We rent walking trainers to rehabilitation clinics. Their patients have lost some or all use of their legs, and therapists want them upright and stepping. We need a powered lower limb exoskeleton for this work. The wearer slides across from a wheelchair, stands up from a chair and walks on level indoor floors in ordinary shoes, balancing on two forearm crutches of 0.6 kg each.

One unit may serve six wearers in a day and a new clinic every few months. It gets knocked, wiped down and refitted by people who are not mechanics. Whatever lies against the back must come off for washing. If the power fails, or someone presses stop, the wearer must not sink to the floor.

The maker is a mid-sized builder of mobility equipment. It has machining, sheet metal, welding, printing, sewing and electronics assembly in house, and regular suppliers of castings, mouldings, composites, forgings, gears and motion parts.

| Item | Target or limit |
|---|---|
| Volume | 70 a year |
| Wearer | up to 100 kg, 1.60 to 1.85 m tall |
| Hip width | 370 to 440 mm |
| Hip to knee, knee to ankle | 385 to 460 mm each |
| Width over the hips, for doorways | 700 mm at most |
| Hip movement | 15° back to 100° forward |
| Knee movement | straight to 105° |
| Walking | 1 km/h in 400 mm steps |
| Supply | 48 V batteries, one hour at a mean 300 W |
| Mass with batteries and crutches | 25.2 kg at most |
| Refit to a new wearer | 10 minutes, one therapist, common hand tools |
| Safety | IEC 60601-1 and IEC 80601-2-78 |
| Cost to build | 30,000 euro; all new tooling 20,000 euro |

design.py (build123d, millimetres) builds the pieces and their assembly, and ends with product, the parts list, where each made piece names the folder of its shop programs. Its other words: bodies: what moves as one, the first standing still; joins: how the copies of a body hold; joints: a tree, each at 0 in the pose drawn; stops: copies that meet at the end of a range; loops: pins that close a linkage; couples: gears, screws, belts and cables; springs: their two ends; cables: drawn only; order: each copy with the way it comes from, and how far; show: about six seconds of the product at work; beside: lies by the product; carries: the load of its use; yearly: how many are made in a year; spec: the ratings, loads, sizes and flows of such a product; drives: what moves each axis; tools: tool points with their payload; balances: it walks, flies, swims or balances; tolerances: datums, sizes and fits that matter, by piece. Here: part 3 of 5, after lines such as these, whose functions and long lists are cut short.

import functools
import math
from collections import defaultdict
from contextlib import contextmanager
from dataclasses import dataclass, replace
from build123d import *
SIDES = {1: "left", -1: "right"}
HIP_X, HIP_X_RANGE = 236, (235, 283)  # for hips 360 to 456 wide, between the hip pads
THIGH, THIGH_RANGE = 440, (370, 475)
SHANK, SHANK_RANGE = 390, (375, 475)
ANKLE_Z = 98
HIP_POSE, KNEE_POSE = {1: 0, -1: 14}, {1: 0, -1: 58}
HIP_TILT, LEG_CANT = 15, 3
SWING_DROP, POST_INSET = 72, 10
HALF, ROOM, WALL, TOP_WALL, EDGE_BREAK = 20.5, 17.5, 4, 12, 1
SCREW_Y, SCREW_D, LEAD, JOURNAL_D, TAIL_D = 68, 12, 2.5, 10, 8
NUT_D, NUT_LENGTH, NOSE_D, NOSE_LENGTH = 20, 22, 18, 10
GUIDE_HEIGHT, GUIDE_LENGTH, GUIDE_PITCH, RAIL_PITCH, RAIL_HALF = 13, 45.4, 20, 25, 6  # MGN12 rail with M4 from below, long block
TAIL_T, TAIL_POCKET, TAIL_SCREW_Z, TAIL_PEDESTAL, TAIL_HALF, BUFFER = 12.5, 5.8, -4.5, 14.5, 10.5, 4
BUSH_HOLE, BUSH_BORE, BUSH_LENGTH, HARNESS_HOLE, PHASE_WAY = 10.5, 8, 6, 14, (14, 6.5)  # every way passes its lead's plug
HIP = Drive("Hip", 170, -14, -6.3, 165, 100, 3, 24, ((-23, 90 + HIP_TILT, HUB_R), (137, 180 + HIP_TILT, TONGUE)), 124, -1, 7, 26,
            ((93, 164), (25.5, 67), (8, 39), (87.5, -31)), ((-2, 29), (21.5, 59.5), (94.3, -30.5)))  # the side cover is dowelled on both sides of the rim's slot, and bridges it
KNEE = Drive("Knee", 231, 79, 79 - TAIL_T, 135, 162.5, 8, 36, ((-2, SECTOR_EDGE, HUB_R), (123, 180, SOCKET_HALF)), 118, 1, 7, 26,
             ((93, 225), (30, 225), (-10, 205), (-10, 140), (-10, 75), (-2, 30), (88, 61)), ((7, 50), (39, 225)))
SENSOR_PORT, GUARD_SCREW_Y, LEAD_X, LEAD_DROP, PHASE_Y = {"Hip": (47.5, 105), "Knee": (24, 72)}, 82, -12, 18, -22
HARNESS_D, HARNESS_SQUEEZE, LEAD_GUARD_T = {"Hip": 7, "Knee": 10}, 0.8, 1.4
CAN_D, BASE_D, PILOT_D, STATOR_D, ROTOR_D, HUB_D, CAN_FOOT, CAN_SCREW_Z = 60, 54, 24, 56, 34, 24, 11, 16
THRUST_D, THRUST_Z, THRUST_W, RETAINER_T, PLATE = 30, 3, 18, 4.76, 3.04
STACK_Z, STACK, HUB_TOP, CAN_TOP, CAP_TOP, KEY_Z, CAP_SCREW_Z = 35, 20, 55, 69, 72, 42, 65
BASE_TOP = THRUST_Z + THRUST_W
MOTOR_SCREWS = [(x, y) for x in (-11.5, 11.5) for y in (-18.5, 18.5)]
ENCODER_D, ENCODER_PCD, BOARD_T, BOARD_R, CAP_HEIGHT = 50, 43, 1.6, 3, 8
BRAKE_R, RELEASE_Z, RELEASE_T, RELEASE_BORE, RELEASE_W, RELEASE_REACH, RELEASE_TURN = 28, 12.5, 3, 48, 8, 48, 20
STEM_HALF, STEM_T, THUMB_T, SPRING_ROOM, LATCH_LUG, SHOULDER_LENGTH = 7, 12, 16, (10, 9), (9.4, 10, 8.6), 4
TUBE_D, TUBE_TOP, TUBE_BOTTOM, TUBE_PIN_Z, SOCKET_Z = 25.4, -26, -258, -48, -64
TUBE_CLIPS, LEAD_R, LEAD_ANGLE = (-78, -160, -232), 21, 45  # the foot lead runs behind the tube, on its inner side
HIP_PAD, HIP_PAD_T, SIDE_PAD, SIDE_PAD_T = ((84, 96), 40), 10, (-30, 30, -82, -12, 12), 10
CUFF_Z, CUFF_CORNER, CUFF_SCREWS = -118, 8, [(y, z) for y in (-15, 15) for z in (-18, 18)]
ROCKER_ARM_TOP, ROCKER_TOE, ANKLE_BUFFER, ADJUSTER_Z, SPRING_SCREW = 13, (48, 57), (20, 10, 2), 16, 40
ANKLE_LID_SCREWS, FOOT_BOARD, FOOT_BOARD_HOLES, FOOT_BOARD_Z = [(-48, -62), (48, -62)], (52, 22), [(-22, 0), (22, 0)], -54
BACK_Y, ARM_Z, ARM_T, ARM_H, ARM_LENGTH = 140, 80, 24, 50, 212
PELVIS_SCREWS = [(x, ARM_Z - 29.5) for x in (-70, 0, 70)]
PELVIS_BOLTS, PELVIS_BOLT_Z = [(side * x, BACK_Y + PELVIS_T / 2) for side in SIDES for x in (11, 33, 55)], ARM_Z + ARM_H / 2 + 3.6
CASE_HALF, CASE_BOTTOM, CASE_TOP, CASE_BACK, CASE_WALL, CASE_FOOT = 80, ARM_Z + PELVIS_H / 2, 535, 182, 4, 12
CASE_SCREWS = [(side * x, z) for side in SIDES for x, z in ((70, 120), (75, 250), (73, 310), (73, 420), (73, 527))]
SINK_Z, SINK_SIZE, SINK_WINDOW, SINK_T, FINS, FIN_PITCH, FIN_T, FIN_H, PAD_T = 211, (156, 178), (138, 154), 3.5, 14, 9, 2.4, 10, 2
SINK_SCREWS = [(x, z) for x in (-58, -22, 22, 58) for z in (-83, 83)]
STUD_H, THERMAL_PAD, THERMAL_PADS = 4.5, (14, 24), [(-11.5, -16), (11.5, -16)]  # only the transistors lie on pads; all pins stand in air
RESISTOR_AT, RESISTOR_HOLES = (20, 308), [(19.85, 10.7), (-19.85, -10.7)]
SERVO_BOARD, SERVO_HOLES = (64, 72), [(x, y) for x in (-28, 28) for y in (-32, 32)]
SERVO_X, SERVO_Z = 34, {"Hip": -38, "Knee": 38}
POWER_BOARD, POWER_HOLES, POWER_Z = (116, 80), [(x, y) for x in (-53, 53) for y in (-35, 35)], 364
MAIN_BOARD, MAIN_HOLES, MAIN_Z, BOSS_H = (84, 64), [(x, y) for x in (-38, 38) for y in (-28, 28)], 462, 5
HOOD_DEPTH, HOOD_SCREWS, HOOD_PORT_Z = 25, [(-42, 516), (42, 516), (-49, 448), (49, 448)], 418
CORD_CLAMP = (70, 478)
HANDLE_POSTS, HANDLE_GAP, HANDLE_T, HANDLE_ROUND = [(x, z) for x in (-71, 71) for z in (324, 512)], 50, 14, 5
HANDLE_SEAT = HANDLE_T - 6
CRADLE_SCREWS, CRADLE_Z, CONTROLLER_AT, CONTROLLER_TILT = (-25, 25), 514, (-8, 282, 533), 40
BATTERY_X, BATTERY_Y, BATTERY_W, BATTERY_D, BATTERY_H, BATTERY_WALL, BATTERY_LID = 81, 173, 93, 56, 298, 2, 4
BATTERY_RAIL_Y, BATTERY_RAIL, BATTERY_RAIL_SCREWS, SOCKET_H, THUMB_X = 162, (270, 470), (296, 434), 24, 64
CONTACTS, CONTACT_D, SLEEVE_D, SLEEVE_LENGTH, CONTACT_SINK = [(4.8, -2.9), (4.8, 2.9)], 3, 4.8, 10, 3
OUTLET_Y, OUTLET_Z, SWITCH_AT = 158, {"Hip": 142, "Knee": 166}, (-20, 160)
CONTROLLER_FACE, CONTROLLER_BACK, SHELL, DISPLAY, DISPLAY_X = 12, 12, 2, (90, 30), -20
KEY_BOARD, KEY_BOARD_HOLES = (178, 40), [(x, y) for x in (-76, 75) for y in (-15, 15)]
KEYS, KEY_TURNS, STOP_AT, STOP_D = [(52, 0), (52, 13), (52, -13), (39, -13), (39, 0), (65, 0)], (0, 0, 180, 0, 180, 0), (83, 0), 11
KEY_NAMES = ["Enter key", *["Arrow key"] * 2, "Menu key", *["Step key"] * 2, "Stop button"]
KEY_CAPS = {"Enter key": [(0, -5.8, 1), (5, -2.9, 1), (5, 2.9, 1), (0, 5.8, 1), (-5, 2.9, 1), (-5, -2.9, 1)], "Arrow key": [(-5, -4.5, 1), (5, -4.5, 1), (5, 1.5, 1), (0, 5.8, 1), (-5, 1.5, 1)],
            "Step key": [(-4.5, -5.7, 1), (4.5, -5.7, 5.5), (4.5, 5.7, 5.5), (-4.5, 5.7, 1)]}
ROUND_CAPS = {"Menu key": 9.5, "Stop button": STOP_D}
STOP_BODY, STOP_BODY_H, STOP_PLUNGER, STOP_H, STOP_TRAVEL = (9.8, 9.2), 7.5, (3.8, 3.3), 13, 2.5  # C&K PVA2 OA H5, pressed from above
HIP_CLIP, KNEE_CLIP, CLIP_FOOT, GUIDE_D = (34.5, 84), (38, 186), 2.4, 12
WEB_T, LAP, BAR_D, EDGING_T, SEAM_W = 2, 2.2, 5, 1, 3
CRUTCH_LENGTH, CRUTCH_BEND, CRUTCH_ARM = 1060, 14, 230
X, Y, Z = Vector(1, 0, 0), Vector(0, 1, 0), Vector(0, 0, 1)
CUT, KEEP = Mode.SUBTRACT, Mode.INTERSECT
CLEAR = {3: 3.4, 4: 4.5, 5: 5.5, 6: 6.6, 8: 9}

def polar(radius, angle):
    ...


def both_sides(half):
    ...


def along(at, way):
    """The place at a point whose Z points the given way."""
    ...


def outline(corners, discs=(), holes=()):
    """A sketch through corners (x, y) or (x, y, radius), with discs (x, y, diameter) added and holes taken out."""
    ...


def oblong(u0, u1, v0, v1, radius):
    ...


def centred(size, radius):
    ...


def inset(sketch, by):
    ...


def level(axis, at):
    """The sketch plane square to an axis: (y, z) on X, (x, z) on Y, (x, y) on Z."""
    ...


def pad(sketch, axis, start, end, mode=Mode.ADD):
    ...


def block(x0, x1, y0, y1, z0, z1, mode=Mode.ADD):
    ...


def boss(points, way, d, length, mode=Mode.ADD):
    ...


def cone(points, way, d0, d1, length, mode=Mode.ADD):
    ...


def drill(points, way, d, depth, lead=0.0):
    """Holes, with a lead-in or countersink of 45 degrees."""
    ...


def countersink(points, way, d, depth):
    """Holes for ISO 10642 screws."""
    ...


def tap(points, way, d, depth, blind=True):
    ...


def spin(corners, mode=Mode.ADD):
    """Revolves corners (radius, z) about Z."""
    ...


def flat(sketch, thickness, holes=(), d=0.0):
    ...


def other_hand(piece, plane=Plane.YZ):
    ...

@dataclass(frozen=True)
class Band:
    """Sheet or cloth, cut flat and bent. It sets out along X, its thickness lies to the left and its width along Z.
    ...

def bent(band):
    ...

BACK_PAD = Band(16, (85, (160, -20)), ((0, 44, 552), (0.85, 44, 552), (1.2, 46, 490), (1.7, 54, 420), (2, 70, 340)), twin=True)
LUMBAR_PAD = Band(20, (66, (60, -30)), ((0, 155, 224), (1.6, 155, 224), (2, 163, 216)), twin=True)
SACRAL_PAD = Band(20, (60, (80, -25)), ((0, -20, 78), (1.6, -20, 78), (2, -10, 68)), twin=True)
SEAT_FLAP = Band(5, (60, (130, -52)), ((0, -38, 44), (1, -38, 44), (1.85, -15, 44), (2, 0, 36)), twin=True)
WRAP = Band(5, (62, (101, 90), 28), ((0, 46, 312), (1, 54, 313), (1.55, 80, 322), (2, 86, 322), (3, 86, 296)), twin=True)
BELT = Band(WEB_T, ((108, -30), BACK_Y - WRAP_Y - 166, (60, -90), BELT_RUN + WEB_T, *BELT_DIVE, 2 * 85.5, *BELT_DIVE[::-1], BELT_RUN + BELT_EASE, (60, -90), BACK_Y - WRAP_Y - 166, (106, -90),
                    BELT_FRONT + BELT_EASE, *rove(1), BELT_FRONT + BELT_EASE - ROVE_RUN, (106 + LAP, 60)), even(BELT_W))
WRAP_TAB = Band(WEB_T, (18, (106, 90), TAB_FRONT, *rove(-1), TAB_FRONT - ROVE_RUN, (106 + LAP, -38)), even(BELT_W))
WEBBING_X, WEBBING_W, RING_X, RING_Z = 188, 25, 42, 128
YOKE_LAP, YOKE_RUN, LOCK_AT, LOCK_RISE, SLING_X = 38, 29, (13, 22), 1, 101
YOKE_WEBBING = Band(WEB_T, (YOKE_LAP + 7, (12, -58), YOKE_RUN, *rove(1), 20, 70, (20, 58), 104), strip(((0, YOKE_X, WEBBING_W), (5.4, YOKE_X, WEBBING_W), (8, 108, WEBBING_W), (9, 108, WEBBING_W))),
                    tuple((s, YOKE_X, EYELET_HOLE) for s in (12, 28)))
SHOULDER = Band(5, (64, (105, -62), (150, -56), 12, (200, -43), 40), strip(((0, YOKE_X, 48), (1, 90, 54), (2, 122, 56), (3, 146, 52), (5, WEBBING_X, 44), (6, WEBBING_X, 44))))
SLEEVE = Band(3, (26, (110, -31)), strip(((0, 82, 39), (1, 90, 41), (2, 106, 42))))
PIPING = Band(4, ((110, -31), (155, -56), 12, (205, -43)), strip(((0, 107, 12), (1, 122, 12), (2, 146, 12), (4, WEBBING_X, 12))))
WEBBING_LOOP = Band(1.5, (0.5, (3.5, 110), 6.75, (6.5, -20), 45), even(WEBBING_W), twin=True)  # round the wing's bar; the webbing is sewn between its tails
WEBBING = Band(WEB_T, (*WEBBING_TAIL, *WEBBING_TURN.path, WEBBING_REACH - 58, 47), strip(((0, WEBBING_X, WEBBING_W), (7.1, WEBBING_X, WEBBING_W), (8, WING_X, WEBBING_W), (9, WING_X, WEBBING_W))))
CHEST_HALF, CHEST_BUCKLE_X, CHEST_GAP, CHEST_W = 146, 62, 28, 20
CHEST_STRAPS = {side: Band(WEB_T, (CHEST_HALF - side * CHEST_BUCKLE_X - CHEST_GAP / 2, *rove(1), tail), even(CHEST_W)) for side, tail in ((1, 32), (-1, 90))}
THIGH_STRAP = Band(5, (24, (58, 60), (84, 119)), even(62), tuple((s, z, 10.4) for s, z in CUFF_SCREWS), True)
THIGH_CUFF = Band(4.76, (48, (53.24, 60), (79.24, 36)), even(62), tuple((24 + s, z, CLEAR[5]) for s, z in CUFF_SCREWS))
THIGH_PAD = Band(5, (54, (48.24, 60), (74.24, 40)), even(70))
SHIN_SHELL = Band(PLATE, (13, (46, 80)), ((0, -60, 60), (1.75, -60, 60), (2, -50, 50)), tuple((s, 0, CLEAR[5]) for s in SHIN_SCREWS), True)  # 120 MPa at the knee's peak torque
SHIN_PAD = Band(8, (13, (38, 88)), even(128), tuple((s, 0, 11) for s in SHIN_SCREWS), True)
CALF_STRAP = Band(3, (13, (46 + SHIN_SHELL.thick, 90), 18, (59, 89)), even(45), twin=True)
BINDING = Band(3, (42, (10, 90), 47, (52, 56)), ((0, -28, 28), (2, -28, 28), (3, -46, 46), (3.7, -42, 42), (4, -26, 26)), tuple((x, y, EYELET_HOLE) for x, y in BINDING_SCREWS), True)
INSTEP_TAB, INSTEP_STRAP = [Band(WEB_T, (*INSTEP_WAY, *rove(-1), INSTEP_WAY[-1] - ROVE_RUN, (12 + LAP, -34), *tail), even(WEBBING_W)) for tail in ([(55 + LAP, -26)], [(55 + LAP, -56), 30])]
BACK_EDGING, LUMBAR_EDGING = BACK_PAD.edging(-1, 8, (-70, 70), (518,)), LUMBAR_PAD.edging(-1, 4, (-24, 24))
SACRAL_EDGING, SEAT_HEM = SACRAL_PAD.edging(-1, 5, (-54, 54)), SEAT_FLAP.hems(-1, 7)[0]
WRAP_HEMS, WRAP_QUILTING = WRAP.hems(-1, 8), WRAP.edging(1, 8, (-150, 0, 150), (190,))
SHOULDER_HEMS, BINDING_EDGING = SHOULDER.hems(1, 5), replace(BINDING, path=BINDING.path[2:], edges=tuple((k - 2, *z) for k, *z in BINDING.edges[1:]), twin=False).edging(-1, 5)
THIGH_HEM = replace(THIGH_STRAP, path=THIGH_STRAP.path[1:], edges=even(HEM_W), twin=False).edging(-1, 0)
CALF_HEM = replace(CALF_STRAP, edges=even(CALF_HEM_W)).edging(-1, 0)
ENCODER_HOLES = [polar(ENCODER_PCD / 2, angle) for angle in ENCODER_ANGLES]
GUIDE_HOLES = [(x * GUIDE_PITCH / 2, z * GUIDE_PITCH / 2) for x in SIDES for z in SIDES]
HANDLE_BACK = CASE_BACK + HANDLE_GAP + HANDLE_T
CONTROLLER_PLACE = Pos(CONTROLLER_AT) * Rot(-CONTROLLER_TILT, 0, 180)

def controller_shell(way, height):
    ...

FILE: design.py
def key_cap(name):
    return outline(KEY_CAPS[name]) if name in KEY_CAPS else outline([], [(0, 0, ROUND_CAPS[name])])


KEY_PLACES = [Pos(*at) * Rot(0, 0, turn) for at, turn in [*zip(KEYS, KEY_TURNS), (STOP_AT, 0)]]


def make_controller_front():
    with BuildPart() as part:
        add(controller_shell(1, CONTROLLER_FACE))
        boss([(x, y, BOARD_T) for x, y in KEY_BOARD_HOLES], Z, 7, CONTROLLER_FACE - SHELL - 1)
        drill([(x, y, BOARD_T) for x, y in KEY_BOARD_HOLES], Z, 2.3, 8)
        pad(outline([(-7, 7), (7, 7), (7, 13.5, 6), (-7, 13.5, 6)]), X, -100.5, -86)  # the hump over the lead's entry
        loft([level(Z, z) * Pos(DISPLAY_X, 0) * inset(centred(DISPLAY, 3), -out) for z, out in ((CONTROLLER_FACE - 1, 0.01), (CONTROLLER_FACE, 2))], ruled=True, mode=CUT)
        pad(Pos(DISPLAY_X, 0) * centred(DISPLAY, 3), Z, 5, CONTROLLER_FACE, CUT)
        with BuildSketch(level(Z, CONTROLLER_FACE)), Locations(STOP_AT):
            Ellipse(10.5, 18)
        extrude(amount=2)
        for rise, radii in ((0, (6.5, 8)), (2, (9.2, 16.5))):  # the dish round the stop button
            with BuildSketch(level(Z, CONTROLLER_FACE + rise)), Locations(STOP_AT):
                Ellipse(*radii)
        loft(mode=CUT)
        for name, place in zip(KEY_NAMES, KEY_PLACES):
            pad(place * inset(key_cap(name), -0.4), Z, 9, 13, CUT)
    return part.part


def make_controller_back():
    with BuildPart() as part:
        add(controller_shell(-1, CONTROLLER_BACK))
        for side in SIDES:  # flats that lead it in between the cradle's clips
            block(-11, 11, side * 22, side * 24, -9, 0)
            block(-9, 9, side * 24, side * 30, -CONTROLLER_BACK, 0, CUT)
        boss([(x, y, 0) for x, y in KEY_BOARD_HOLES], -Z, 9, CONTROLLER_BACK - 1)
        drill([(x, y, 0) for x, y in KEY_BOARD_HOLES], -Z, 3.2, 2)
        drill([(x, y, -2) for x, y in KEY_BOARD_HOLES], -Z, 6.2, CONTROLLER_BACK)
    return part.part


BATTERY_PLAN = [(0, -BATTERY_D / 2, 3), (BATTERY_W - 12, -BATTERY_D / 2, 6), (BATTERY_W, -8, 6), (BATTERY_W, BATTERY_D / 2, 4), (0, BATTERY_D / 2, 3)]
BATTERY_SLOT_Y = BATTERY_RAIL_Y - BATTERY_Y
PLUG_Z = BATTERY_RAIL[1] + SOCKET_H - CASE_TOP


def battery_body(wall):
    with BuildPart() as part:
        pad(inset(outline(BATTERY_PLAN), wall) if wall else outline(BATTERY_PLAN), Z, wall - BATTERY_H, 0)
        pad(outline([(-5, 5), (-5, wall - BATTERY_H - 1), (BATTERY_W + 1 - wall, wall - BATTERY_H - 1, 46 - wall), (BATTERY_W + 1 - wall, 5)]), Y, -40, 40, KEEP)
    return part.part


@functools.cache
def make_battery_case_left():
    """It slides down a T-rail onto its socket."""
    y = BATTERY_SLOT_Y
    with BuildPart() as part:
        add(battery_body(0))
        add(battery_body(BATTERY_WALL), mode=CUT)
        block(1, 10, y - 13, y + 13, 1 - BATTERY_H, PLUG_Z + 22)
        block(0, 3, y - 6.3, y + 6.3, -BATTERY_H, PLUG_Z + 18, CUT)
        block(1.7, 7.4, y - 10.3, y + 10.3, -BATTERY_H, PLUG_Z + 18, CUT)
        block(1, 13, y - 16, y + 16, -BATTERY_H, 12 - BATTERY_H)
        for x0, x1, half in ((-1, 3, 6.3), (1.7, 7.4, 10.3)):  # the slot's mouth is flared
            loft([level(Z, rise - BATTERY_H) * outline([(x0 - flare / 3, y - half - flare), (x1 + flare, y - half - flare), (x1 + flare, y + half + flare), (x0 - flare / 3, y + half + flare)])
                  for rise, flare in ((0, 3), (10, 0), (13, 0))], ruled=True, mode=CUT)
        drill([(5, y, PLUG_Z + 10)], X, 8, 6)
        for x0, x1, z0, z1 in ((7.5, 8.5, 6 - BATTERY_H, 0), (4, 12, -176, -144)):  # the seam down its back, and the finger recess on it
            block(x0, x1, BATTERY_D / 2 - 0.7, BATTERY_D, z0, z1, CUT)
    return part.part


def make_battery_case_right():
    return other_hand(make_battery_case_left())


def make_battery_lid_left():
    with BuildPart() as part:
        pad(outline(BATTERY_PLAN), Z, 0, BATTERY_LID)
        fillet(part.faces().sort_by(Axis.Z)[-1].edges(), 1.5)
        pad(inset(outline(BATTERY_PLAN), BATTERY_WALL + 0.2), Z, -5, 0)
        pad(oblong(5, BATTERY_W - 16, 5 - BATTERY_D / 2, BATTERY_D / 2 - 5, 4), Z, -5, 1, CUT)
        pad(oblong(THUMB_X - BATTERY_X - 9, 6, BATTERY_SLOT_Y - 11, BATTERY_SLOT_Y + 11, 6), Z, 0, BATTERY_LID)
        drill([(THUMB_X - BATTERY_X, BATTERY_SLOT_Y, 0)], Z, 6, BATTERY_LID)
    return part.part


def make_battery_lid_right():
    return other_hand(make_battery_lid_left())


def make_battery_rail():
    with BuildPart() as part:
        block(0, 3, -6, 6, *BATTERY_RAIL)
        pad(outline(both_sides([(10, BATTERY_RAIL[0]), (10, BATTERY_RAIL[1] - 8), (8, BATTERY_RAIL[1])])), X, 3, 8)
        countersink([(8, 0, z) for z in BATTERY_RAIL_SCREWS], -X, 4, 8)
    return part.part


# ---------------------------------------------------------------- boards
def make_encoder_board():
    with BuildPart() as part:
        boss([(0, 0, 0)], Z, ENCODER_D + 1, BOARD_T)
        drill([(x, y, 0) for x, y in ENCODER_HOLES], Z, 3.2, BOARD_T)
    return part.part


def make_servo_board():
    return flat(centred(SERVO_BOARD, BOARD_R), BOARD_T, SERVO_HOLES, 3.2)


def make_power_board():
    return flat(centred(POWER_BOARD, BOARD_R), BOARD_T, POWER_HOLES, 3.2)


def make_main_board():
    return flat(centred(MAIN_BOARD, BOARD_R), BOARD_T, MAIN_HOLES, 3.2)


def make_key_board():
    return flat(centred(KEY_BOARD, BOARD_R), BOARD_T, KEY_BOARD_HOLES, 3.2)


def make_foot_board():
    return flat(centred(FOOT_BOARD, BOARD_R), BOARD_T, FOOT_BOARD_HOLES, 3.2)


# ---------------------------------------------------------------- pads, straps and bent sheet
def make_back_pad():
    return bent(BACK_PAD)


def make_lumbar_pad():
    return bent(LUMBAR_PAD)


def make_sacral_pad():
    return bent(SACRAL_PAD)


def make_seat_flap():
    return bent(SEAT_FLAP)


def make_abdominal_wrap():
    return bent(WRAP)


def make_wrap_belt():
    return bent(BELT)


def make_shoulder_strap_left():
    return bent(SHOULDER.flipped())


def make_shoulder_strap_right():
    return bent(SHOULDER)


def make_shoulder_sleeve_left():
    return bent(SLEEVE.flipped())


def make_shoulder_sleeve_right():
    return bent(SLEEVE)


def make_sternum_rail_left():
    """The piping along which the chest strap is set."""
    return bent(PIPING.flipped())


def make_sternum_rail_right():
    return bent(PIPING)


def make_shoulder_webbing_left():
    return bent(WEBBING.flipped())


def make_shoulder_webbing_right():
    return bent(WEBBING)


def make_webbing_loop():
    return bent(WEBBING_LOOP)


def make_thigh_cuff():
    """The strap goes round its outside, so that it takes the thigh's push both ways."""
    with BuildPart() as part:
        add(bent(THIGH_CUFF))
        fillet(part.edges().sort_by(SortBy.LENGTH)[:4], CUFF_CORNER)
        countersink([(s, THIGH_CUFF.thick, z) for s, z, _ in THIGH_CUFF.holes], -Y, 5, THIGH_CUFF.thick)
    return part.part


def make_thigh_pad():
    return bent(THIGH_PAD)


def make_thigh_strap():
    return bent(THIGH_STRAP)


def make_shin_shell():
    return bent(SHIN_SHELL)


def make_shin_pad():
    return bent(SHIN_PAD)


def make_calf_strap():
    return bent(CALF_STRAP)


def make_shoe_binding():
    return bent(BINDING)


def make_instep_strap():
    return bent(INSTEP_STRAP)


def make_chest_strap_left():
    return bent(CHEST_STRAPS[1])


def make_chest_strap_right():
    return bent(CHEST_STRAPS[-1])


def make_wrap_tab():
    return bent(WRAP_TAB)


def make_instep_tab():
    return bent(INSTEP_TAB)


def make_yoke_webbing_left():
    return bent(YOKE_WEBBING.flipped())


def make_yoke_webbing_right():
    return bent(YOKE_WEBBING)


def make_back_edging():
    return bent(BACK_EDGING)


def make_lumbar_edging():
    return bent(LUMBAR_EDGING)


def make_sacral_edging():
    return bent(SACRAL_EDGING)

def make_wrap_quilting():
    return bent(WRAP_QUILTING)


def make_seat_hem():
    return bent(SEAT_HEM)


def make_wrap_lower_hem():
    return bent(WRAP_HEMS[0])


def make_wrap_upper_hem():
    return bent(WRAP_HEMS[1])


def make_shoulder_inner_hem_left():
    return bent(SHOULDER_HEMS[0].flipped())


def make_shoulder_inner_hem_right():
    return bent(SHOULDER_HEMS[0])


def make_shoulder_outer_hem_left():
    return bent(SHOULDER_HEMS[1].flipped())


def make_shoulder_outer_hem_right():
    return bent(SHOULDER_HEMS[1])


def make_binding_edging():
    return bent(BINDING_EDGING)


def make_thigh_hem():
    return bent(THIGH_HEM)


def make_calf_hem():
    return bent(CALF_HEM)


def make_lumbar_webbing():
    return flat(centred((136, WEBBING_W), 1), WEB_T)


def make_hip_pad():
    return flat(centred(*HIP_PAD), HIP_PAD_T)


def make_hip_pad_welt():
    return flat(inset(centred(*HIP_PAD), -2), EDGING_T)


def make_side_pad():
    """It is glued over the thigh bracket and its screws."""
    return flat(oblong(*SIDE_PAD), SIDE_PAD_T)


# ---------------------------------------------------------------- bought parts
def hexagon(across, z0, z1, mode=Mode.ADD):
    pad(outline([polar(across / math.sqrt(3), 60 * k) for k in range(6)]), Z, z0, z1, mode)


@functools.cache
def screw(kind, d, length):
    r = d / 2
    head, top, key = {
        "Cap": ([(r, 0), (0.75 * d + 0.5, 0), (0.75 * d + 0.5, d), (0, d)], d, {3: 2.5, 4: 3, 6: 5, 8: 6}.get(d)),
        "Button": ([(r, 0), (0.95 * d, 0), (0.95 * d, 0.1 * d), (0.75 * d, 0.38 * d), (0.42 * d, 0.55 * d), (0, 0.55 * d)], 0.55 * d, d / 2 + 0.5),
        "Countersunk": ([(r, -0.62 * d), (1.12 * d, 0), (0, 0)], 0, d / 2 + 0.5),
        "Tapping": ([(r, 0), (2.75, 0), (2.75, 1.4), (1.8, 2.4), (0, 2.4)], 2.4, 2),
    }[kind]
    with BuildPart() as part:
        spin([(0, -length), (0.38 * d, -length), (r, 0.12 * d - length), *head])
        hexagon(key, top - 0.4 * d, top, CUT)
    return part.part


def dowel(d, length):
    with BuildPart() as part:
        boss([(0, 0, 0)], Z, d, length)
        chamfer(part.edges().filter_by(GeomType.CIRCLE), min(d / 10, length / 15))
    return part.part


def make_shoulder_screw():
    with BuildPart() as part:
        spin([(0, -6), (2, -6), (2, 0), (2.5, 0), (2.5, SHOULDER_LENGTH), (4.5, SHOULDER_LENGTH), (4.5, SHOULDER_LENGTH + 3), (0, SHOULDER_LENGTH + 3)])
        hexagon(2.5, SHOULDER_LENGTH + 1, SHOULDER_LENGTH + 3, CUT)
    return part.part


def make_key_screw():
    with BuildPart() as part:
        spin([(0, 0), (2, 0), (2, 2), (3, 2), (3, 8), (0, 8)])
        hexagon(3, 5, 8, CUT)
    return part.part


def make_spring_screw():
    with BuildPart() as part:
        boss([(0, 0, 0)], -Z, 8, SPRING_SCREW)
        hexagon(4, -4, 0, CUT)
    return part.part


def make_thumb_screw():
    with BuildPart() as part:
        spin([(0, -12), (2.5, -12), (2.5, 0), (8, 0), (8, 5, 1), (0, 5)])
    return part.part


def nut(d, across, height):
    with BuildPart() as part:
        hexagon(across, 0, height)
        drill([(0, 0, 0)], Z, d, height)
    return part.part


def journal_top(drive):
    return CAP_TOP + drive.brake - 2.5


def ball_screw(drive):
    """Bought with machined ends; measured from the motor's seat."""
    tail, top = drive.floor + TAIL_POCKET - 0.4 - drive.top, journal_top(drive)
    with BuildPart() as part:
        spin([(0, tail - 5), (TAIL_D / 2 - 0.01, tail - 5), (TAIL_D / 2 - 0.01, tail), (5.2, tail), (5.2, tail + 1), (SCREW_D / 2, tail + 1), (SCREW_D / 2, -3), (7.2, -3), (7.2, THRUST_Z), (JOURNAL_D / 2, THRUST_Z),
              (JOURNAL_D / 2, BASE_TOP), (4.99, BASE_TOP), (4.99, HUB_TOP - 2), (JOURNAL_D / 2, HUB_TOP - 2), (JOURNAL_D / 2, HUB_TOP + 7), (4, HUB_TOP + 7), (4, top), (0, top)])
        block(3.2, 6, -1.5, 1.5, KEY_Z - 7, KEY_Z + 7, CUT)
        if drive.brake:
            block(3.3, 5, -4, 4, CAP_TOP, top, CUT)
    return part.part


def make_ball_nut():
    with BuildPart() as part:
        spin([(6.03, -NOSE_LENGTH), (NOSE_D / 2, -NOSE_LENGTH), (NOSE_D / 2, 0), (NUT_D / 2, 0), (NUT_D / 2, NUT_LENGTH), (6.03, NUT_LENGTH)])
    return part.part


def rail_section(play):
    return outline(both_sides([(RAIL_HALF + play - groove, y) for groove, y in ((0, 0), (0, -4), (1, -5), (0, -6), (0, -8 - play))]))


def guide_rail(drive):
    with BuildPart() as part:
        pad(rail_section(0), Z, 0, drive.rail)
        tap([(0, 0, z) for z in drive.rail_holes], -Y, 4, 8, False)
    return part.part


def make_guide_block():
    with BuildPart() as part:
        block(-13.5, 13.5, -GUIDE_HEIGHT, -3, -GUIDE_LENGTH / 2, GUIDE_LENGTH / 2)
        pad(rail_section(0.03), Z, -GUIDE_LENGTH, GUIDE_LENGTH, CUT)
        tap([(x, -GUIDE_HEIGHT, z) for x, z in GUIDE_HOLES], Y, 3, 3.5, False)
    return part.part


def make_motor_stator():
    with BuildPart() as part:
        boss([(0, 0, 0)], Z, STATOR_D, STACK)
        spin([(18.5, -5, 2), (26, -5, 2), (26, STACK + 5, 2), (18.5, STACK + 5, 2)])
        drill([(0, 0, 0)], Z, ROTOR_D + 1, STACK)
    return part.part


def make_brake_body():
    """The release ring runs in its groove, and the lever's lug in a window on either side."""
    window = outline([(RELEASE_W / 2 / math.sin(math.radians(-RELEASE_TURN / 2)), 0), *[tuple((Rot(0, 0, side * RELEASE_TURN / 2) * Pos(40, side * RELEASE_W / 2)).position)[:2] for side in SIDES]], holes=[(0, 0, RELEASE_BORE - 1)])
    with BuildPart() as part:
        spin([(8, 0), (BRAKE_R, 0), (BRAKE_R, KNEE.brake), (8, KNEE.brake), (8, 8.1), (18.5, 8.1), (18.5, 2.9), (8, 2.9)])
        pad(outline([], [(0, 0, 3 * BRAKE_R)], [(0, 0, RELEASE_BORE)]), Z, RELEASE_Z - 0.05, RELEASE_Z + RELEASE_T + 0.05, CUT)
        for turn in (0, 180):
            pad(Rot(0, 0, turn) * window, Z, RELEASE_Z, RELEASE_Z + 2 * RELEASE_T + 0.2, CUT)
        drill([(x, y, 0) for x, y in ENCODER_HOLES], Z, CLEAR[3], KNEE.brake)
    return part.part


def make_brake_lever():
    """While a thumb holds it over, its ramps lift the armature and the joint is free without power"""
    with BuildPart() as part:
        boss([(0, 0, 0)], Z, 2 * BRAKE_R, RELEASE_T)
        pad(oblong(0, RELEASE_REACH, -RELEASE_W / 2, RELEASE_W / 2, 3), Z, 0, RELEASE_T)
        block(0, BRAKE_R, -RELEASE_W / 2, RELEASE_W / 2, 0, 2 * RELEASE_T)
        drill([(0, 0, 0)], Z, RELEASE_BORE + 0.1, 2 * RELEASE_T)
    return part.part


def make_brake_disc():
    with BuildPart() as part:
        spin([(4.01, 0), (7, 0), (7, 3), (18, 3), (18, 8), (7, 8), (7, 12), (4.01, 12)])
        block(3.32, 5, -3, 3, 0, 12)
    return part.part


def grommet(bore, hole):
    with BuildPart() as part:
        spin([(bore / 2, -1), (hole / 2 + 1, -1), (hole / 2 + 1, 0), (hole / 2, 0), (hole / 2, 3), (hole / 2 + 2, 3), (hole / 2 + 1, 5), (bore / 2, 5)])
    return part.part


def make_strain_relief():
    """Its halves are shut on the jacket with pliers, and its barb snaps in behind the wall."""
    bore, hole = (HARNESS_D["Hip"] - HARNESS_SQUEEZE) / 2, HARNESS_HOLE / 2
    with BuildPart() as part:
        spin([(bore, -1.1), (hole - 0.3, -1.1), (hole + 0.4, 0), (hole, 0), (hole, 3), (hole + 1.5, 3), (hole + 1.5, 8, 1), (bore, 8)])
    return part.part


def eyelet(grip, flange):
    """A flanged sleeve in a strap, through which the screw is tightened on the plate."""
    with BuildPart() as part:
        spin([(1.6, 0), (3, 0), (3, grip), (6, grip), (6, grip + flange), (1.6, grip + flange)])
    return part.part


def make_leg_socket():
    with BuildPart() as part:
        spin([(0, -6), (8, -6), (8, 4), (7, 4), (7, 14), (0, 14)])
        hexagon(19, 0, 4)
    return part.part


def make_leg_plug():
    with BuildPart() as part:
        spin([(7, 5), (10, 5), (10, 18), (8.5, 18), (8.5, 38, 2), (0, 38), (0, 14), (7, 14)])
    return part.part


def make_tube_clip():
    with BuildPart() as part:
        pad(outline(both_sides([(1.5, 0), (1.5, LEAD_R)]), [(0, 0, TUBE_D + 3), (0, LEAD_R, 6)], [(0, 0, TUBE_D), (0, LEAD_R, 3.2)]), Z, -4, 4)
        block(-9, 9, -TUBE_D, 0, -4, 4, CUT)
    return part.part


def in_clip(d, foot):
    """The middle of a P-clip's loop."""
    return d / 2 + 6.5, (d + foot) / 2


def p_clip(d, foot):
    """The cord runs along X."""
    y, z = in_clip(d, foot)
    with BuildPart() as part:
        pad(outline([(-4, 0), (y, 0), (y, foot), (-4, foot)], [(y, z, d + foot)], [(y, z, d)]), X, -4.5, 4.5)
        drill([(0, 0, 0)], Z, CLEAR[3], foot)
    return part.part


def make_braking_resistor():
    with BuildPart() as part:
        block(-24.5, 24.5, -7.1, 7.1, 0, 14.8)
        for x, y in RESISTOR_HOLES:
            pad(Pos(x, y / 2) * centred((9, 17.5), 1), Z, 0, 2)
        drill([(x, y, 0) for x, y in RESISTOR_HOLES], Z, 3.2, 2)
        boss([(-34, 0, 8)], X, 2.5, 68)
    return part.part


def make_thermostat():
    """Its lug goes under a screw of the braking resistor, and its body lies along the resistor's flank."""
    with BuildPart() as part:
        pad(oblong(-8, 3.5, -3.5, 3.5, 1), Z, 0, 2)
        pad(oblong(-22, -5, -3.6, 3.6, 1), Z, 0, 4.5)
        drill([(0, 0, 0)], Z, 3.2, 2)
    return part.part


def make_cell_pack():
    """26 cells of size 18650 under their protection board"""
    with BuildPart() as part:
        boss([(0, y * 9.2, 9.2 + 18.4 * k) for y in SIDES for k in range(13)], X, 18.2, 66)
        block(0, 66, -12, 12, 4, 246)
    return part.part


def make_battery_socket():
    """The machine's half. The other pack can make it live, so each pin stands sunk in a well of its own."""
    with BuildPart() as part:
        block(0, 8, -6.1, 6.1, 0, SOCKET_H)
        boss([(0, 0, SOCKET_H / 2)], -X, 12, CASE_WALL + 4)
        drill([(x, y, SOCKET_H) for x, y in CONTACTS], -Z, SLEEVE_D + 0.2, SLEEVE_LENGTH + 1)
        boss([(x, y, SOCKET_H - CONTACT_SINK) for x, y in CONTACTS], -Z, CONTACT_D, SLEEVE_LENGTH)
    return part.part


def make_battery_plug():
    """The pack's half, which is always live. Its female contacts begin 3 deep in two insulating sleeves, where no finger, key or coin gets at them."""
    with BuildPart() as part:
        block(2.9, 8.2, -10, 10, 0, 18)
        block(1.5, 2.9, -6, 6, 0, 18)
        boss([(x, y, 0) for x, y in CONTACTS], -Z, SLEEVE_D, SLEEVE_LENGTH)
        drill([(x, y, -SLEEVE_LENGTH) for x, y in CONTACTS], Z, CONTACT_D, SLEEVE_LENGTH, 0.4)
    return part.part


def make_power_switch():
    with BuildPart() as part:
        spin([(0, -22), (6, -22), (6, 0), (9, 0), (9, 3), (5.5, 3), (5.5, 8, 1.5), (0, 8)])
    return part.part


def make_display():
    with BuildPart() as part:
        pad(centred((DISPLAY[0] + 6, DISPLAY[1] + 6), 1), Z, 0, CONTROLLER_FACE - SHELL - BOARD_T - 0.6)
        pad(centred((DISPLAY[0] - 1, DISPLAY[1] - 1), 3), Z, 0, CONTROLLER_FACE - BOARD_T - 1)
    return part.part


def key(name):
    with BuildPart() as part:
        pad(key_cap(name), Z, 5, 12.5)
        fillet(part.faces().sort_by(Axis.Z)[-1].edges(), 0.8)
        block(-3, 3, -3, 3, 0, 5)
    return part.part


def make_stop_switch():
    with BuildPart() as part:
        pad(centred(STOP_BODY, 0.5), Z, 0, STOP_BODY_H)
        pad(inset(centred(STOP_PLUNGER, 0.3), -0.05), Z, 1, STOP_BODY_H, CUT)
        pad(centred((6.1, 6.1), 0.3), Z, 1, STOP_BODY_H - 1, CUT)
    return part.part


def make_stop_button():
    """The switch's plunger with its cap."""
    with BuildPart() as part:
        pad(key_cap("Stop button"), Z, STOP_BODY_H + STOP_TRAVEL, STOP_H + 1.5)
        fillet(part.faces().sort_by(Axis.Z)[-1].edges(), 0.8)
        pad(centred(STOP_PLUNGER, 0.3), Z, STOP_BODY_H - 1, STOP_H)
        pad(centred((6, 6), 0.3), Z, 1.2 + STOP_TRAVEL, STOP_BODY_H - 1)
    return part.part


COIL_D, COIL_PITCH, CORD_D, RELIEF, DROOP, DROOP_R = 13, 6, 4, 35, 84, 20
COIL_AT = Pos(DROOP_R, 0, RELIEF) * Rot(0, DROOP, 0) * Pos(-DROOP_R - COIL_D / 2, 0, 30)
COIL_WAY = Band(0, (126, (27, 178), 12), ())  # it hangs in a loop
COIL_TURNS = round(sum(COIL_WAY.lengths()) / COIL_PITCH)


def on_coil(turns):
    """The place of the cord after so many turns; X points along the loop."""
    return Plane((0, 0, 0), x_dir=Z, z_dir=Y).location * COIL_WAY.place(turns * sum(COIL_WAY.lengths()) / COIL_TURNS) * Pos(0, *polar(COIL_D / 2, 360 * turns))


def make_coiled_lead():
    """With the moulded strain relief that sits in the controller's wall."""
    with BuildPart() as coil:
        cord = Edge.make_spline([on_coil(k / 8).position for k in range(8 * COIL_TURNS + 1)])
        with BuildSketch(Plane(cord @ 0, z_dir=cord % 0)):
            RegularPolygon(CORD_D / 2, 6)
        sweep(path=Wire([cord.trim(k / COIL_TURNS, (k + 1) / COIL_TURNS) for k in range(COIL_TURNS)]), is_frenet=True)
        boss([(COIL_D / 2, 0, 2.6)], -Z, CORD_D + 1.4, 8)
    with BuildPart() as part:
        spin([(0, -4), (3, -4), (3, 0), *[(7 - 0.5 * k - dip, 5 * k + z) for k in range(7) for dip, z in ((0, 0), (0, 3), (1.2, 3), (1.2, 5))], (0, RELIEF)])
        revolve(level(Z, RELIEF) * outline([], [(0, 0, CORD_D)]), Axis((DROOP_R, 0, RELIEF), Y), DROOP)
        boss([(COIL_AT * Pos(COIL_D / 2, 0, -30)).position], Plane(COIL_AT).z_dir, CORD_D, 26)
        add(COIL_AT * coil.part)
    return part.part


def ladder(web, at, way):
    """A window with the bar that the webbing is rove round; the frame's end beyond it pinches the tail on the standing part."""
    half = web / 2 + 0.5
    block(at - way * 5, at + way * 7.5, -half, half, -5, 10, CUT)
    block(at, at + way * 25, -half, half, -5, LAP + 0.1, CUT)
    boss([(at, -half, BAR_D / 2)], Y, BAR_D - 0.1, 2 * half)


def buckle(web, gap):
    """Both halves of a side-release buckle, shut. One strap is sewn round its bar and the other is drawn through to length"""
    length, half = gap / 2 + 11, web / 2 + 4
    with BuildPart() as part:
        pad(oblong(-length, length, -half, half, 3), Z, 0, 8)
        chamfer(part.faces().sort_by(Axis.Z)[-1].edges(), 1.5)
        for side in SIDES:
            ladder(web, side * gap / 2, side)
            pad(outline([(-gap / 4, side * half), (-gap / 8, side * half * 0.55, 1), (gap / 8, side * half * 0.55, 1), (gap / 4, side * half)]), Z, 4, 8, CUT)
        block(gap / 4 + 0.3, gap / 4 + 0.9, -half, half, 6, 8, CUT)  # where the halves part
    return part.part


def make_ladder_lock():
    """Its bar lies at the origin, its thumb tab toward +X, and its flange is sewn to the padded strap."""
    half, seat = WEBBING_W / 2 + 3.5, -WEB_T - LOCK_RISE
    with BuildPart() as part:
        pad(outline([(-8, -half, 2), (17, -half, 8), (17, half, 8), (-8, half, 2)]), Z, -WEB_T, 6)
        pad(oblong(-19, -5, -WEBBING_W / 2, WEBBING_W / 2, 2), Z, seat, seat + 1.5)
        ladder(WEBBING_W, 0, 1)
    return part.part


def make_sling_socket():
    """The therapist clips an arm sling into it."""
    with BuildPart() as part:
        pad(centred((30, 30), 3), Z, 0, 8)
        chamfer(part.faces().sort_by(Axis.Z)[-1].edges(), 1.2)
        block(-9, 15, -12.5, 12.5, 1.8, 6.2, CUT)
        drill([(0, side * 20, 0) for side in SIDES], Z, 20, 8)
    return part.part


def make_strap_slider():
    with BuildPart() as part:
        pad(centred((16, CHEST_W + 4), 3), Z, 0, 3)
        with Locations((0, 0, 3)), GridLocations(0, 5, 1, 4):
            Box(12, 2, 3)
    return part.part


def make_d_ring():
    with BuildPart() as part:
        pad(outline([(-17, 0, 4), (-17, -26, 16), (17, -26, 16), (17, 0, 4)]), Z, 0, 4)
        pad(outline([(-13, -4, 2), (-13, -22, 12), (13, -22, 12), (13, -4, 2)]), Z, 0, 4, CUT)
        fillet(part.faces().sort_by(Axis.Z)[-1].edges(), 1.5)
    return part.part


CRUTCH_ARM_WAY = Vector(0, *polar(1, 90 - CRUTCH_BEND))
CRUTCH_TIP_R = 20


def make_crutch_shaft():
    """Measured from the root of the grip, which points to -Y."""
    with BuildPart() as part:
        spin([(0, 30 - CRUTCH_LENGTH), (9.5, 30 - CRUTCH_LENGTH), (9.5, -640), (13, -640), (13, -615), (11, -615), (11, -400), (15, -400), (15, -370), (12.5, -370), (12.5, -45), (16, -40), (16, 16, 5), (0, 16)])
        boss([(0, 0, 0)], CRUTCH_ARM_WAY, 22, CRUTCH_ARM)
        boss([(0, 0, 0)], X.cross(CRUTCH_ARM_WAY), 18, 24)
        boss([CRUTCH_ARM_WAY * 90], CRUTCH_ARM_WAY, 27, 18)
        drill([(0, -20, -430 - 25 * k) for k in range(7)], Y, 6, 40)
    return part.part


def make_crutch_grip():
    with BuildPart() as part:
        spin([(0, 24), (14, 24), (17, 70, 200), (15, 118), (21, 122), (21, 140, 6), (0, 140)])
        drill([(*polar(22.5, 36 * k), 120) for k in range(10)], Z, 7, 20)
    return part.part


def make_crutch_cuff():
    with BuildPart() as part:
        boss([(0, -60, -34)], Z, 104, 38)
        boss([(0, 0, -30)], Z, 29, 34)
        boss([(-18, 0, -8)], X, 13, 36)  # the heads of its hinge bolt
        drill([(0, -60, -34)], Z, 96, 38)
        drill([(0, 0, -34)], Z, 22, 34)
    return part.part


def make_crutch_tip():
    with BuildPart() as part:
        Sphere(CRUTCH_TIP_R)
        cone([(0, 0, -8)], Z, 44, 26, 56)
        drill([(0, 0, 30)], Z, 19, 20)
    return part.part


# ---------------------------------------------------------------- putting it together
PLACES, BODIES = defaultdict(list), defaultdict(list)
JOINS, JOINTS, STOPS, LOOPS, COUPLES, DRIVES, SPRINGS, CABLES, TOOLS, BENCHES = [], [], [], [], [], [], [], [], [], [[]]


def point(frame, *at):
    return list((frame * Pos(*at)).position) if at else list(frame.position)


def heading(frame, way):
    return list((frame * Pos(Vector(way).normalized())).position - frame.position)


def copy_of(name, body, place):
    PLACES[name].append(place)
    BODIES[body].append(f"{name}-{len(PLACES[name])}")
    return BODIES[body][-1]


def put(name, body, place, way=Z, travel=60, **joins):
    """One step of the order. The way is where the piece comes from, in its own axes; straps are wound in place."""
    copy = copy_of(name, body, place)
    BENCHES[-1].append({"put": [copy], **({"in_place": way} if isinstance(way, str) else {"from": heading(place, way), "travel": travel})})
    JOINS.extend([copy, other, kind] for kind, others in joins.items() for other in ([others] if isinstance(others, str) else others))
    return copy


def put_together(parts, way=Z, travel=60):
    copies = [copy_of(*part) for part in parts]
    BENCHES[-1].append({"put": copies, "from": heading(parts[0][2], way), "travel": travel})
    return copies


def fasten(name, body, frame, points, out, travel=45):
    """Like parts in one step. Screws and nuts that clamp metal on metal, and are no setting, go in with medium thread lock."""
    return put_together([(name, body, frame * along(p, out)) for p in points], Z, travel)


def bearing(name, inner, outer, place, way=Z, travel=60):
    return put_together([(f"{name} inner ring", inner, place), (f"{name} outer ring", outer, place)], way, travel)


@contextmanager
def group(name, frame, way, travel):
    BENCHES.append([])
    yield
    steps = BENCHES.pop()
    BENCHES[-1] += [{"group": name, "steps": steps}, {"put": [f"@{name}"], "from": heading(frame, way), "travel": travel}]


def joint(name, kind, on, moves, frame, axis, span=None, **words):
    JOINTS.append({"name": name, "type": kind, "on": on, "moves": moves, "at": point(frame), "axis": heading(frame, axis), **({"range": list(span)} if span else {}), **words})


def stops(name, span, *pairs):
    STOPS.extend({"joint": name, "at": at, "between": list(pair)} for at, pair in zip(span, pairs * 2))


def cable(d, *runs, finish="black rubber"):
    """Each run is a body, its frame, and points (x, y, z, direction) in that frame."""
    CABLES.append({"d": d, "finish": finish, "through": [[body, point(frame, *p[:3]), heading(frame, p[3])] for body, frame, *points in runs for p in points]})


def leg_frames(side, torso):
    """Hip, thigh root, swing fork, thigh post, knee, shank, ankle and foot."""
    hip = torso * Pos(side * HIP_X, 0, 0)
    root = hip * Rot(-HIP_POSE[side], 0, 0)
    fork = root * Pos(0, 0, -SWING_DROP)
    thigh = fork * Pos(-side * POST_INSET, 0, 0) * Rot(0, side * LEG_CANT, 0)
    knee = thigh * Pos(0, 0, SWING_DROP - THIGH)
    shank = knee * Rot(KNEE_POSE[side], 0, 0)
    ankle = shank * Pos(0, 0, -SHANK)
    return hip, root, fork, thigh, knee, shank, ankle, ankle * Rot(0, -side * LEG_CANT, 0)


TORSO = Pos(0, 0, ANKLE_Z - leg_frames(1, Location())[-1].position.Z)
TURNED = {1: Location(), -1: Rot(0, 0, 180)}  # what the legs share is turned round or over for the right one
OVER = {1: Location(), -1: Rot(0, 180, 0)}
FRONT, REAR = Plane.XZ.location, Plane.XZ.location * Rot(0, 180, 0)


def fit_board(name, place, holes, raised):
    if raised:
        fasten("Board spacer", "torso", place, [(x, y, -BOSS_H) for x, y in holes], Z)
    board = put(name, "torso", place)
    fasten("Button screw M3x10" if raised else "Button screw M3x6", "torso", place, [(x, y, BOARD_T) for x, y in holes], Z)
    return board


def servo_place(side, drive):
    return TORSO * Pos(side * SERVO_X, CASE_BACK - STUD_H, SINK_Z + SERVO_Z[drive.name]) * FRONT


POWER_PLACE = TORSO * Pos(0, CASE_BACK - CASE_WALL - BOSS_H, POWER_Z) * FRONT
RESISTOR_PLACE = TORSO * Pos(RESISTOR_AT[0], CASE_BACK - CASE_WALL, RESISTOR_AT[1]) * FRONT
THERMOSTAT_PLACE = RESISTOR_PLACE * Pos(*RESISTOR_HOLES[0], 2)
MAIN_PLACE = TORSO * Pos(0, CASE_BACK + BOSS_H, MAIN_Z) * REAR
LEAD_PLACE = Plane(point(TORSO * CONTROLLER_PLACE, -100, 0, -4), x_dir=(0, -0.12, -1), z_dir=X).location


def fit_torso():
    body = "torso"
    case = put("Electronics case", body, TORSO)
    pelvis = put("Pelvis block", body, TORSO, -Z)
    fasten("Button screw M6x16", body, TORSO, [(x, y, PELVIS_BOLT_Z) for x, y in PELVIS_BOLTS], -Z, 90)
    with group("servo drives", TORSO, Y, 60):
        sink = put("Heat sink", body, TORSO * Pos(0, CASE_BACK, SINK_Z))
        for place in [servo_place(side, drive) for side in SIDES for drive in (HIP, KNEE)]:
            for at in THERMAL_PADS:
                put("Thermal pad", body, place * Pos(*at, -PAD_T), glue=sink)
            fit_board("Servo board", place, SERVO_HOLES, False)
    fasten("Button screw M3x8", body, TORSO, [(x, CASE_BACK + SINK_T, SINK_Z + z) for x, z in SINK_SCREWS], Y)
    put("Braking resistor", body, RESISTOR_PLACE)
    put("Button screw M3x5", body, RESISTOR_PLACE * Pos(*RESISTOR_HOLES[1], 2))
    put("Thermostat", body, THERMOSTAT_PLACE)
    put("Button screw M3x8", body, THERMOSTAT_PLACE * Pos(0, 0, 2))
    fit_board("Power board", POWER_PLACE, POWER_HOLES, True)
    fit_board("Main board", MAIN_PLACE, MAIN_HOLES, True)
    put("Power switch", body, TORSO * Pos(*SWITCH_AT, CASE_TOP))
    put("Panel nut", body, TORSO * Pos(*SWITCH_AT, CASE_TOP - CASE_WALL - 3), -Z, 25)
    for side in SIDES:
        wall = TORSO * Pos(side * CASE_HALF, BATTERY_RAIL_Y, 0) * TURNED[side]
        fasten("Leg socket", body, TORSO, [(side * CASE_HALF, OUTLET_Y, z) for z in OUTLET_Z.values()], side * X)
        put("Battery rail", body, wall, X)
        fasten("Countersunk screw M4x16", body, wall, [(8, 0, z) for z in BATTERY_RAIL_SCREWS], X)
        put("Battery socket", body, wall * Pos(0, 0, BATTERY_RAIL[1]), X)
        fasten("Panel nut", body, wall, [(-CASE_WALL, 0, BATTERY_RAIL[1] + SOCKET_H / 2)], -X, 20)
    with group("lid of the case", TORSO, -Y, 60):
        plate = put("Back plate", body, TORSO * Pos(0, BACK_Y, 0) * FRONT)
        put("Case liner", body, TORSO * Pos(0, BACK_Y, 0) * REAR, glue=plate)
    fasten("Countersunk screw M4x12", body, TORSO, [(x, BACK_Y - PLATE, z) for x, z in PELVIS_SCREWS + CASE_SCREWS], -Y)
    put("Case cap", body, TORSO, glue=case)
    put("Electronics cover", body, TORSO, Y)
    fasten("Button screw M3x8", body, TORSO, [(x, CASE_BACK + 4, z) for x, z in HOOD_SCREWS], Y)
    put("Cord clamp", body, TORSO * Pos(CORD_CLAMP[0], CASE_BACK, CORD_CLAMP[1]) * REAR)
    fasten("Button screw M3x6", body, TORSO, [(CORD_CLAMP[0], CASE_BACK + 2, CORD_CLAMP[1])], Y)
    fasten("Handle post", body, TORSO, [(x, CASE_BACK, z) for x, z in HANDLE_POSTS], Y)
    put("Handle frame", body, TORSO * Pos(0, CASE_BACK + HANDLE_GAP, 0), Y)
    fasten("Cap screw M6x70", body, TORSO, [(x, CASE_BACK + HANDLE_GAP + HANDLE_SEAT, z) for x, z in HANDLE_POSTS], Y)
    cradle = put("Controller cradle", body, TORSO, Y)
    fasten("Button screw M4x10", body, TORSO, [(x, HANDLE_BACK + 3, CRADLE_Z) for x in CRADLE_SCREWS], Y, 80)
    held = TORSO * CONTROLLER_PLACE
    with group("hand controller", held, Z, 40):
        back = put("Controller back", body, held)
        put("Coiled lead", body, LEAD_PLACE, glue=back)
        board = put("Key board", body, held)
        put("Display", body, held * Pos(DISPLAY_X, 0, BOARD_T), solder=board)
        for name, place in zip(KEY_NAMES[:-1], KEY_PLACES):
            put(name, body, held * place * Pos(0, 0, BOARD_T), solder=board)
        stop = held * Pos(*STOP_AT, BOARD_T)
        switch, button = put_together([("Stop switch", body, stop), ("Stop button", "stop button", stop)])
        JOINS.append([switch, board, "solder"])
        put("Controller front", body, held, snap=cradle)
        fasten("Tapping screw", body, held, [(x, y, -2) for x, y in KEY_BOARD_HOLES], -Z)
    joint("stop button", "slide", body, "stop button", stop, -Z, (0, STOP_TRAVEL), holds_by="hand")  # the switch's own spring brings it back
    stops("stop button", (0, STOP_TRAVEL), (button, switch))
    return pelvis, plate


def fit_batteries():
    for side, hand in SIDES.items():
        place = TORSO * Pos(side * BATTERY_X, BATTERY_Y, CASE_TOP)
        with group(f"{hand} battery", TORSO, Z, 320):
            case = put(f"Battery case {hand}", "torso", place)
            put("Battery plug", "torso", TORSO * Pos(side * CASE_HALF, BATTERY_RAIL_Y, CASE_TOP + PLUG_Z) * TURNED[side], -Z, 290, glue=case)
            put("Cell pack", "torso", place * Pos(side * 10, 3, -280) * TURNED[side], Z, 290, glue=case)
            put(f"Battery lid {hand}", "torso", place, glue=case)
        put("Thumb screw", "torso", TORSO * Pos(side * THUMB_X, BATTERY_RAIL_Y, CASE_TOP + BATTERY_LID))


def fit_motor(drive, name, fixed, rotor, seat, shaft, out):
    put("Bearing housing", fixed, seat, Z, 110)
    bearing("Thrust bearing", rotor, fixed, seat * Pos(0, 0, THRUST_Z), Z, 110)
    put("Bearing retainer", fixed, seat * Pos(0, 0, BASE_TOP), Z, 90)
    fasten("Button screw M4x35", fixed, seat, [(x, y, BASE_TOP + RETAINER_T) for x, y in MOTOR_SCREWS], Z, 90)
    BENCHES[-1].append({"put": [copy_of("Rotor key", rotor, seat * Pos(4.7, 0, KEY_Z))], "path": [list(Vector(heading(seat, X)) * 4), list(Vector(heading(seat, Z)) * 70)]})
    with group(f"{name} rotor", seat, Z, 90):
        hub = put("Rotor hub", rotor, seat)
        magnets = put("Motor rotor", rotor, seat * Pos(0, 0, STACK_Z), glue=hub)
    put("Lock nut", rotor, seat * Pos(0, 0, HUB_TOP))
    with group(f"{name} stator", seat, Z, 140):
        can = put("Motor can", fixed, seat)
        stator = put("Motor stator", fixed, seat * Pos(0, 0, STACK_Z), Z, 80, glue=can)
        put("Lead sleeve", fixed, seat * Pos(0, PHASE_Y, -TOP_WALL - 3), -Z, glue=stator)
    put("Motor end cap", fixed, seat)
    for side in SIDES:
        fasten("Button screw M3x6", fixed, seat, [(side * CAN_D / 2, 0, CAP_SCREW_Z)], side * X)
        fasten("Button screw M3x8", fixed, seat, [(side * CAN_D / 2, 0, CAN_SCREW_Z)], side * X)
    if drive.brake:
        base, release = seat * Pos(0, 0, CAP_TOP), f"{name} release"
        at_rest = base * Pos(0, 0, RELEASE_Z) * TURNED[out] * Rot(0, 0, -out * RELEASE_TURN / 2)
        brake, _, lever = put_together([("Brake body", fixed, base), ("Brake disc", rotor, base), ("Brake lever", release, at_rest)])
        joint(release, "hinge", fixed, release, at_rest, out * Z, (0, RELEASE_TURN), holds_by="hand")  # the brake's own springs bring it back
        stops(release, (0, RELEASE_TURN), (lever, brake))
    top = CAP_TOP + drive.brake
    put("Encoder magnet", rotor, seat * Pos(0, 0, journal_top(drive)), glue=shaft)
    put("Encoder spacer", fixed, seat * Pos(0, 0, top))
    put("Encoder board", fixed, seat * Pos(0, 0, top + PLATE))
    fasten("Cap screw M3x40" if drive.brake else "Button screw M3x10", fixed, seat, [(x, y, top + PLATE + BOARD_T) for x, y in ENCODER_HOLES], Z)
    return stator, magnets


def clip_place(drive, out):
    """The P-clip of the knee's harness, on the hip's inner and on the knee's outer face. The hip's stands back from where the knee motor comes in full flexion."""
    side, at, across = (-out, HIP_CLIP, (0, 0.5, -1)) if drive is HIP else (out, KNEE_CLIP, (0, -1, -0.8))
    return Plane((side * HALF, *at), x_dir=Vector(across).cross(side * X), z_dir=side * X).location
